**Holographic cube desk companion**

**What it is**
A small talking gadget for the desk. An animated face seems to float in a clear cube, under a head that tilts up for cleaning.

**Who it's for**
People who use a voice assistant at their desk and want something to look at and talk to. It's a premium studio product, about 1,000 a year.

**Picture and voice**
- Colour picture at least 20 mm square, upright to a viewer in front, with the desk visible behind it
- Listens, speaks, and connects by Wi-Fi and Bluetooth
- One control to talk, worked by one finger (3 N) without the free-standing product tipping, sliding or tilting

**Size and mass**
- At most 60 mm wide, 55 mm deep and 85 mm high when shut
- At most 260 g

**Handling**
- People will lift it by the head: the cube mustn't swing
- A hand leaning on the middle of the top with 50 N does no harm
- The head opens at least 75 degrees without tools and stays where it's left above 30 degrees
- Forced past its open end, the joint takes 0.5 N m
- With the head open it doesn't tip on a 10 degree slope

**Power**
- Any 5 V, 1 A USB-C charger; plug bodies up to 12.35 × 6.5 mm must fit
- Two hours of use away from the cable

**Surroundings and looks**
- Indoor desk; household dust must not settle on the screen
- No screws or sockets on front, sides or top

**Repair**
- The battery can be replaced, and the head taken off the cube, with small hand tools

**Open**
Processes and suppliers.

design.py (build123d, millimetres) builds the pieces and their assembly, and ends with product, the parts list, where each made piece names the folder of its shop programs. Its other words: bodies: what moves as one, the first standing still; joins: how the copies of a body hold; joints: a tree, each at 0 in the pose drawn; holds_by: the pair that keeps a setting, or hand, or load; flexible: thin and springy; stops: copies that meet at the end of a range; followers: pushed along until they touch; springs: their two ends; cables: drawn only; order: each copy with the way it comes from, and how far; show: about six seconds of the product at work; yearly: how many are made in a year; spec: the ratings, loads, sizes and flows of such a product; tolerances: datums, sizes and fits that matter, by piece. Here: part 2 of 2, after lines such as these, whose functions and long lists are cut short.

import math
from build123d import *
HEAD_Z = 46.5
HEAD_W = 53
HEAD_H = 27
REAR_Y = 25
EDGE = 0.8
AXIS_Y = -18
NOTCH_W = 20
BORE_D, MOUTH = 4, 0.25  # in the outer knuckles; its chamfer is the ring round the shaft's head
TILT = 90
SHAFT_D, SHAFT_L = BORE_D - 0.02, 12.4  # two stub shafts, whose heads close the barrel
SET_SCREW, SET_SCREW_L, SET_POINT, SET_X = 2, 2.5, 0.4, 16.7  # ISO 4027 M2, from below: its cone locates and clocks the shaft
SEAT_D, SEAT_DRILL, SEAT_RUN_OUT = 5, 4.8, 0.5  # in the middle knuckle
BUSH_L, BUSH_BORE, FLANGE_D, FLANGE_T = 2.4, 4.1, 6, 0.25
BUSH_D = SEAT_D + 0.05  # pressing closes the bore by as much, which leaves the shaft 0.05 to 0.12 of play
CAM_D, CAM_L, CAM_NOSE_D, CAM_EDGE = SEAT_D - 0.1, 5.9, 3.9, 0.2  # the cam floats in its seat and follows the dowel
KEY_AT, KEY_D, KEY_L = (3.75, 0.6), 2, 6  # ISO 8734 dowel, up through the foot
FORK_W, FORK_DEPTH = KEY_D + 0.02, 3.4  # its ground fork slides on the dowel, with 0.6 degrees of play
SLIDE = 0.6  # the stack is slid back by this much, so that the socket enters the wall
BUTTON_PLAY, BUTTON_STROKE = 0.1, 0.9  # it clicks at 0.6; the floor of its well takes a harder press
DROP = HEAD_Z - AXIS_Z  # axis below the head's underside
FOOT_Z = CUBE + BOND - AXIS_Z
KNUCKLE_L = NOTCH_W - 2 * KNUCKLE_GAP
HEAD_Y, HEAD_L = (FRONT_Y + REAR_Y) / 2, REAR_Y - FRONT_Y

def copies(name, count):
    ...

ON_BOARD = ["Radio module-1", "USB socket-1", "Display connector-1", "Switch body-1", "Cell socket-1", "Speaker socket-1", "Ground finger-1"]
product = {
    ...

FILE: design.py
    "order": [
        {"group": "knuckle", "steps": [
            {"put": ["Middle knuckle-1"]},
            {"put": ["Detent spring-1"], "from": [1, 0, 0], "travel": 20},
            {"put": ["Detent cam-1"], "from": [1, 0, 0], "travel": 12},
            {"put": ["Cam dowel-1"], "from": [0, 0, -1], "travel": 8},
            {"put": ["Hinge bush-1"], "from": [-1, 0, 0], "travel": 8},
            {"put": ["Hinge bush-2"], "from": [1, 0, 0], "travel": 8}]},
        {"group": "cover", "steps": [
            {"put": ["Top cover-1"]},
            {"put": ["Button plunger-1"], "from": [0, 0, 1], "travel": 14},
            {"put": ["Button clip-1"], "from": [-1, 0, 0], "travel": 8},
            {"put": ["Button tip-1"], "from": [0, 0, -1], "travel": 4}]},
        {"group": "board", "steps": [
            {"put": ["Main board-1"]},
            {"put": [name for name in ON_BOARD if name != "Switch body-1"], "from": [0, 0, 1], "travel": 8},
            {"put": ["Switch body-1", "Switch stem-1"], "from": [0, 0, 1], "travel": 8}]},
        {"group": "stack", "steps": [
            {"put": ["Carrier-1"]},
            {"put": ["Speaker-1", "Microphone seal-1", "Cell-1"], "from": [0, 0, 1], "travel": 12},
            {"put": ["Cell pad-1"], "from": [0, 0, 1], "travel": 6},
            {"put": ["Insulating sheet-1"], "from": [0, 0, 1], "travel": 6},
            {"put": ["Display-1"], "from": [0, 0, -1], "travel": 18},
            # The board comes straight down, and the display's flex is then bent into its connector and latched
            {"put": ["@board"], "path": [[-5, 0, 0], [0, 0, 10]]},
            {"put": copies("Board screw", 4), "from": [0, 0, 1], "travel": 12},
            {"put": ["Antenna spacer-1"], "from": [0, 0, 1], "travel": 8},
            {"put": ["Antenna-1"], "from": [0, 0, 1], "travel": 8},
            {"put": ["Speaker plug-1", "Antenna plug-1", "Cell plug-1"], "from": [0, 0, 1], "travel": 8}]},
        {"group": "plate", "steps": [
            {"put": ["Bottom plate-1"]},
            {"put": ["Display window-1"], "from": [0, 0, 1], "travel": 6},
            {"put": ["Dust gasket-1"], "from": [0, 0, 1], "travel": 6},
            {"put": copies("Bumper", 2), "from": [0, 0, -1], "travel": 6}]},
        {"put": ["Head shell-1"]},
        {"put": ["@stack"], "path": [[0, -SLIDE, 0], [0, 0, -36]]},
        {"put": ["@plate"], "from": [0, 0, -1], "travel": 15},
        {"put": copies("Plate screw", 4), "from": [0, 0, -1], "travel": 16},
        {"put": ["@cover"], "from": [0, 0, 1], "travel": 14},
        # The knuckle's torque is tried on a test shaft beforehand; two set screws take the head off it again
        {"put": ["@knuckle"], "from": [0, 0, -1], "travel": 12},
        {"put": ["Hinge shaft-1"], "from": [-1, 0, 0], "travel": 22},
        {"put": ["Hinge shaft-2"], "from": [1, 0, 0], "travel": 22},
        {"put": copies("Set screw", 2), "from": [0, 0, -1], "travel": 6},
        {"put": ["Upper prism-1", "Lower prism-1"], "from": [0, 0, -1], "travel": 10},
    ],
    "show": [
        {"move": {"button": BUTTON_STROKE}, "seconds": 0.4},
        {"move": {"button": 0}, "light": True, "seconds": 1.2},
        {"move": {"tilt": TILT}, "seconds": 2},
        {"move": {"tilt": 0}, "seconds": 2},
        {"light": True, "seconds": 0.6},
    ],
    "tolerances": {
        "Head shell": {"general": "ISO 2768-mK", "datums": [[0, REAR_Y - EDGE - 0.3, 0], [SET_X - 2, AXIS_Y, -DROP], [NOTCH_W / 2, AXIS_Y - 3, -DROP]],
                       "features": [*[{"at": [side * (SET_X - 2), AXIS_Y, -DROP], "d": BORE_D, "size": "H7", "position": 0.05} for side in (-1, 1)],
                                    {"at": [-NOTCH_W / 2, AXIS_Y - 3, -DROP], "place": 0.03}]},
        "Middle knuckle": {"general": "ISO 2768-mK", "datums": [[0, 2, FOOT_Z], [0, 0, 0], [KNUCKLE_L / 2, -3, 0]],
                           "features": [*[{"at": [side * (KNUCKLE_L - BUSH_L) / 2, 0, 0], "d": SEAT_D, "size": "H7", "position": 0.05} for side in (-1, 1)],
                                        {"at": [*KEY_AT, FOOT_Z + 1], "d": KEY_D, "size": "H7", "position": 0.05},
                                        {"at": [-KNUCKLE_L / 2, -3, 0], "place": 0.03}]},
        "Hinge bush": {"general": "ISO 2768-mK", "datums": [[FLANGE_D / 2 - 0.2, 0, 0], [BUSH_D / 2, 0, -1]],
                       "features": [{"at": [FLANGE_D / 2 - 0.3, 0, FLANGE_T], "place": 0.02}, {"at": [BUSH_D / 2, 0, -1], "size": "js9"},
                                    {"at": [0, 0, -1], "d": BUSH_BORE, "size": "H9"}]},
        "Hinge shaft": {"general": "ISO 2768-mK", "datums": [[0, 0, SHAFT_L], [-SHAFT_D / 2, 0, SHAFT_L / 2]],
                        "features": [{"at": [-SHAFT_D / 2, 0, SHAFT_L / 2], "size": "h6", "ra": 0.4}]},
        "Detent cam": {"general": "ISO 2768-mK", "datums": [[0, -1.5, -CAM_L], [0, -CAM_D / 2, -CAM_L / 2]],
                       "features": [{"at": [0, -CAM_D / 2, -CAM_L / 2], "size": "h6", "ra": 0.4},
                                    *[{"at": [0, KEY_AT[1] + side * FORK_W / 2, FORK_DEPTH / 2 - CAM_L], "place": 0.005, "ra": 0.4} for side in (-1, 1)]]},
    },
    # The loads are the bond's proof torque against the open stop (3.7 MPa, five times the detent's torque),
    # and a hand pressing on the middle of the head, which the bumpers and the foot bear in compression.
    "spec": {"size": [HEAD_W, None, HEAD_Z + HEAD_H], "grams": 233, "volts": 5, "watts": 1.8,
             "loads": [{"joint": "tilt", "newton_metres": 0.5},
                       {"on": "Top cover-1", "newtons": 50, "way": [0, 0, -1], "at": [0, HEAD_Y, HEAD_Z + HEAD_H]}]},
}
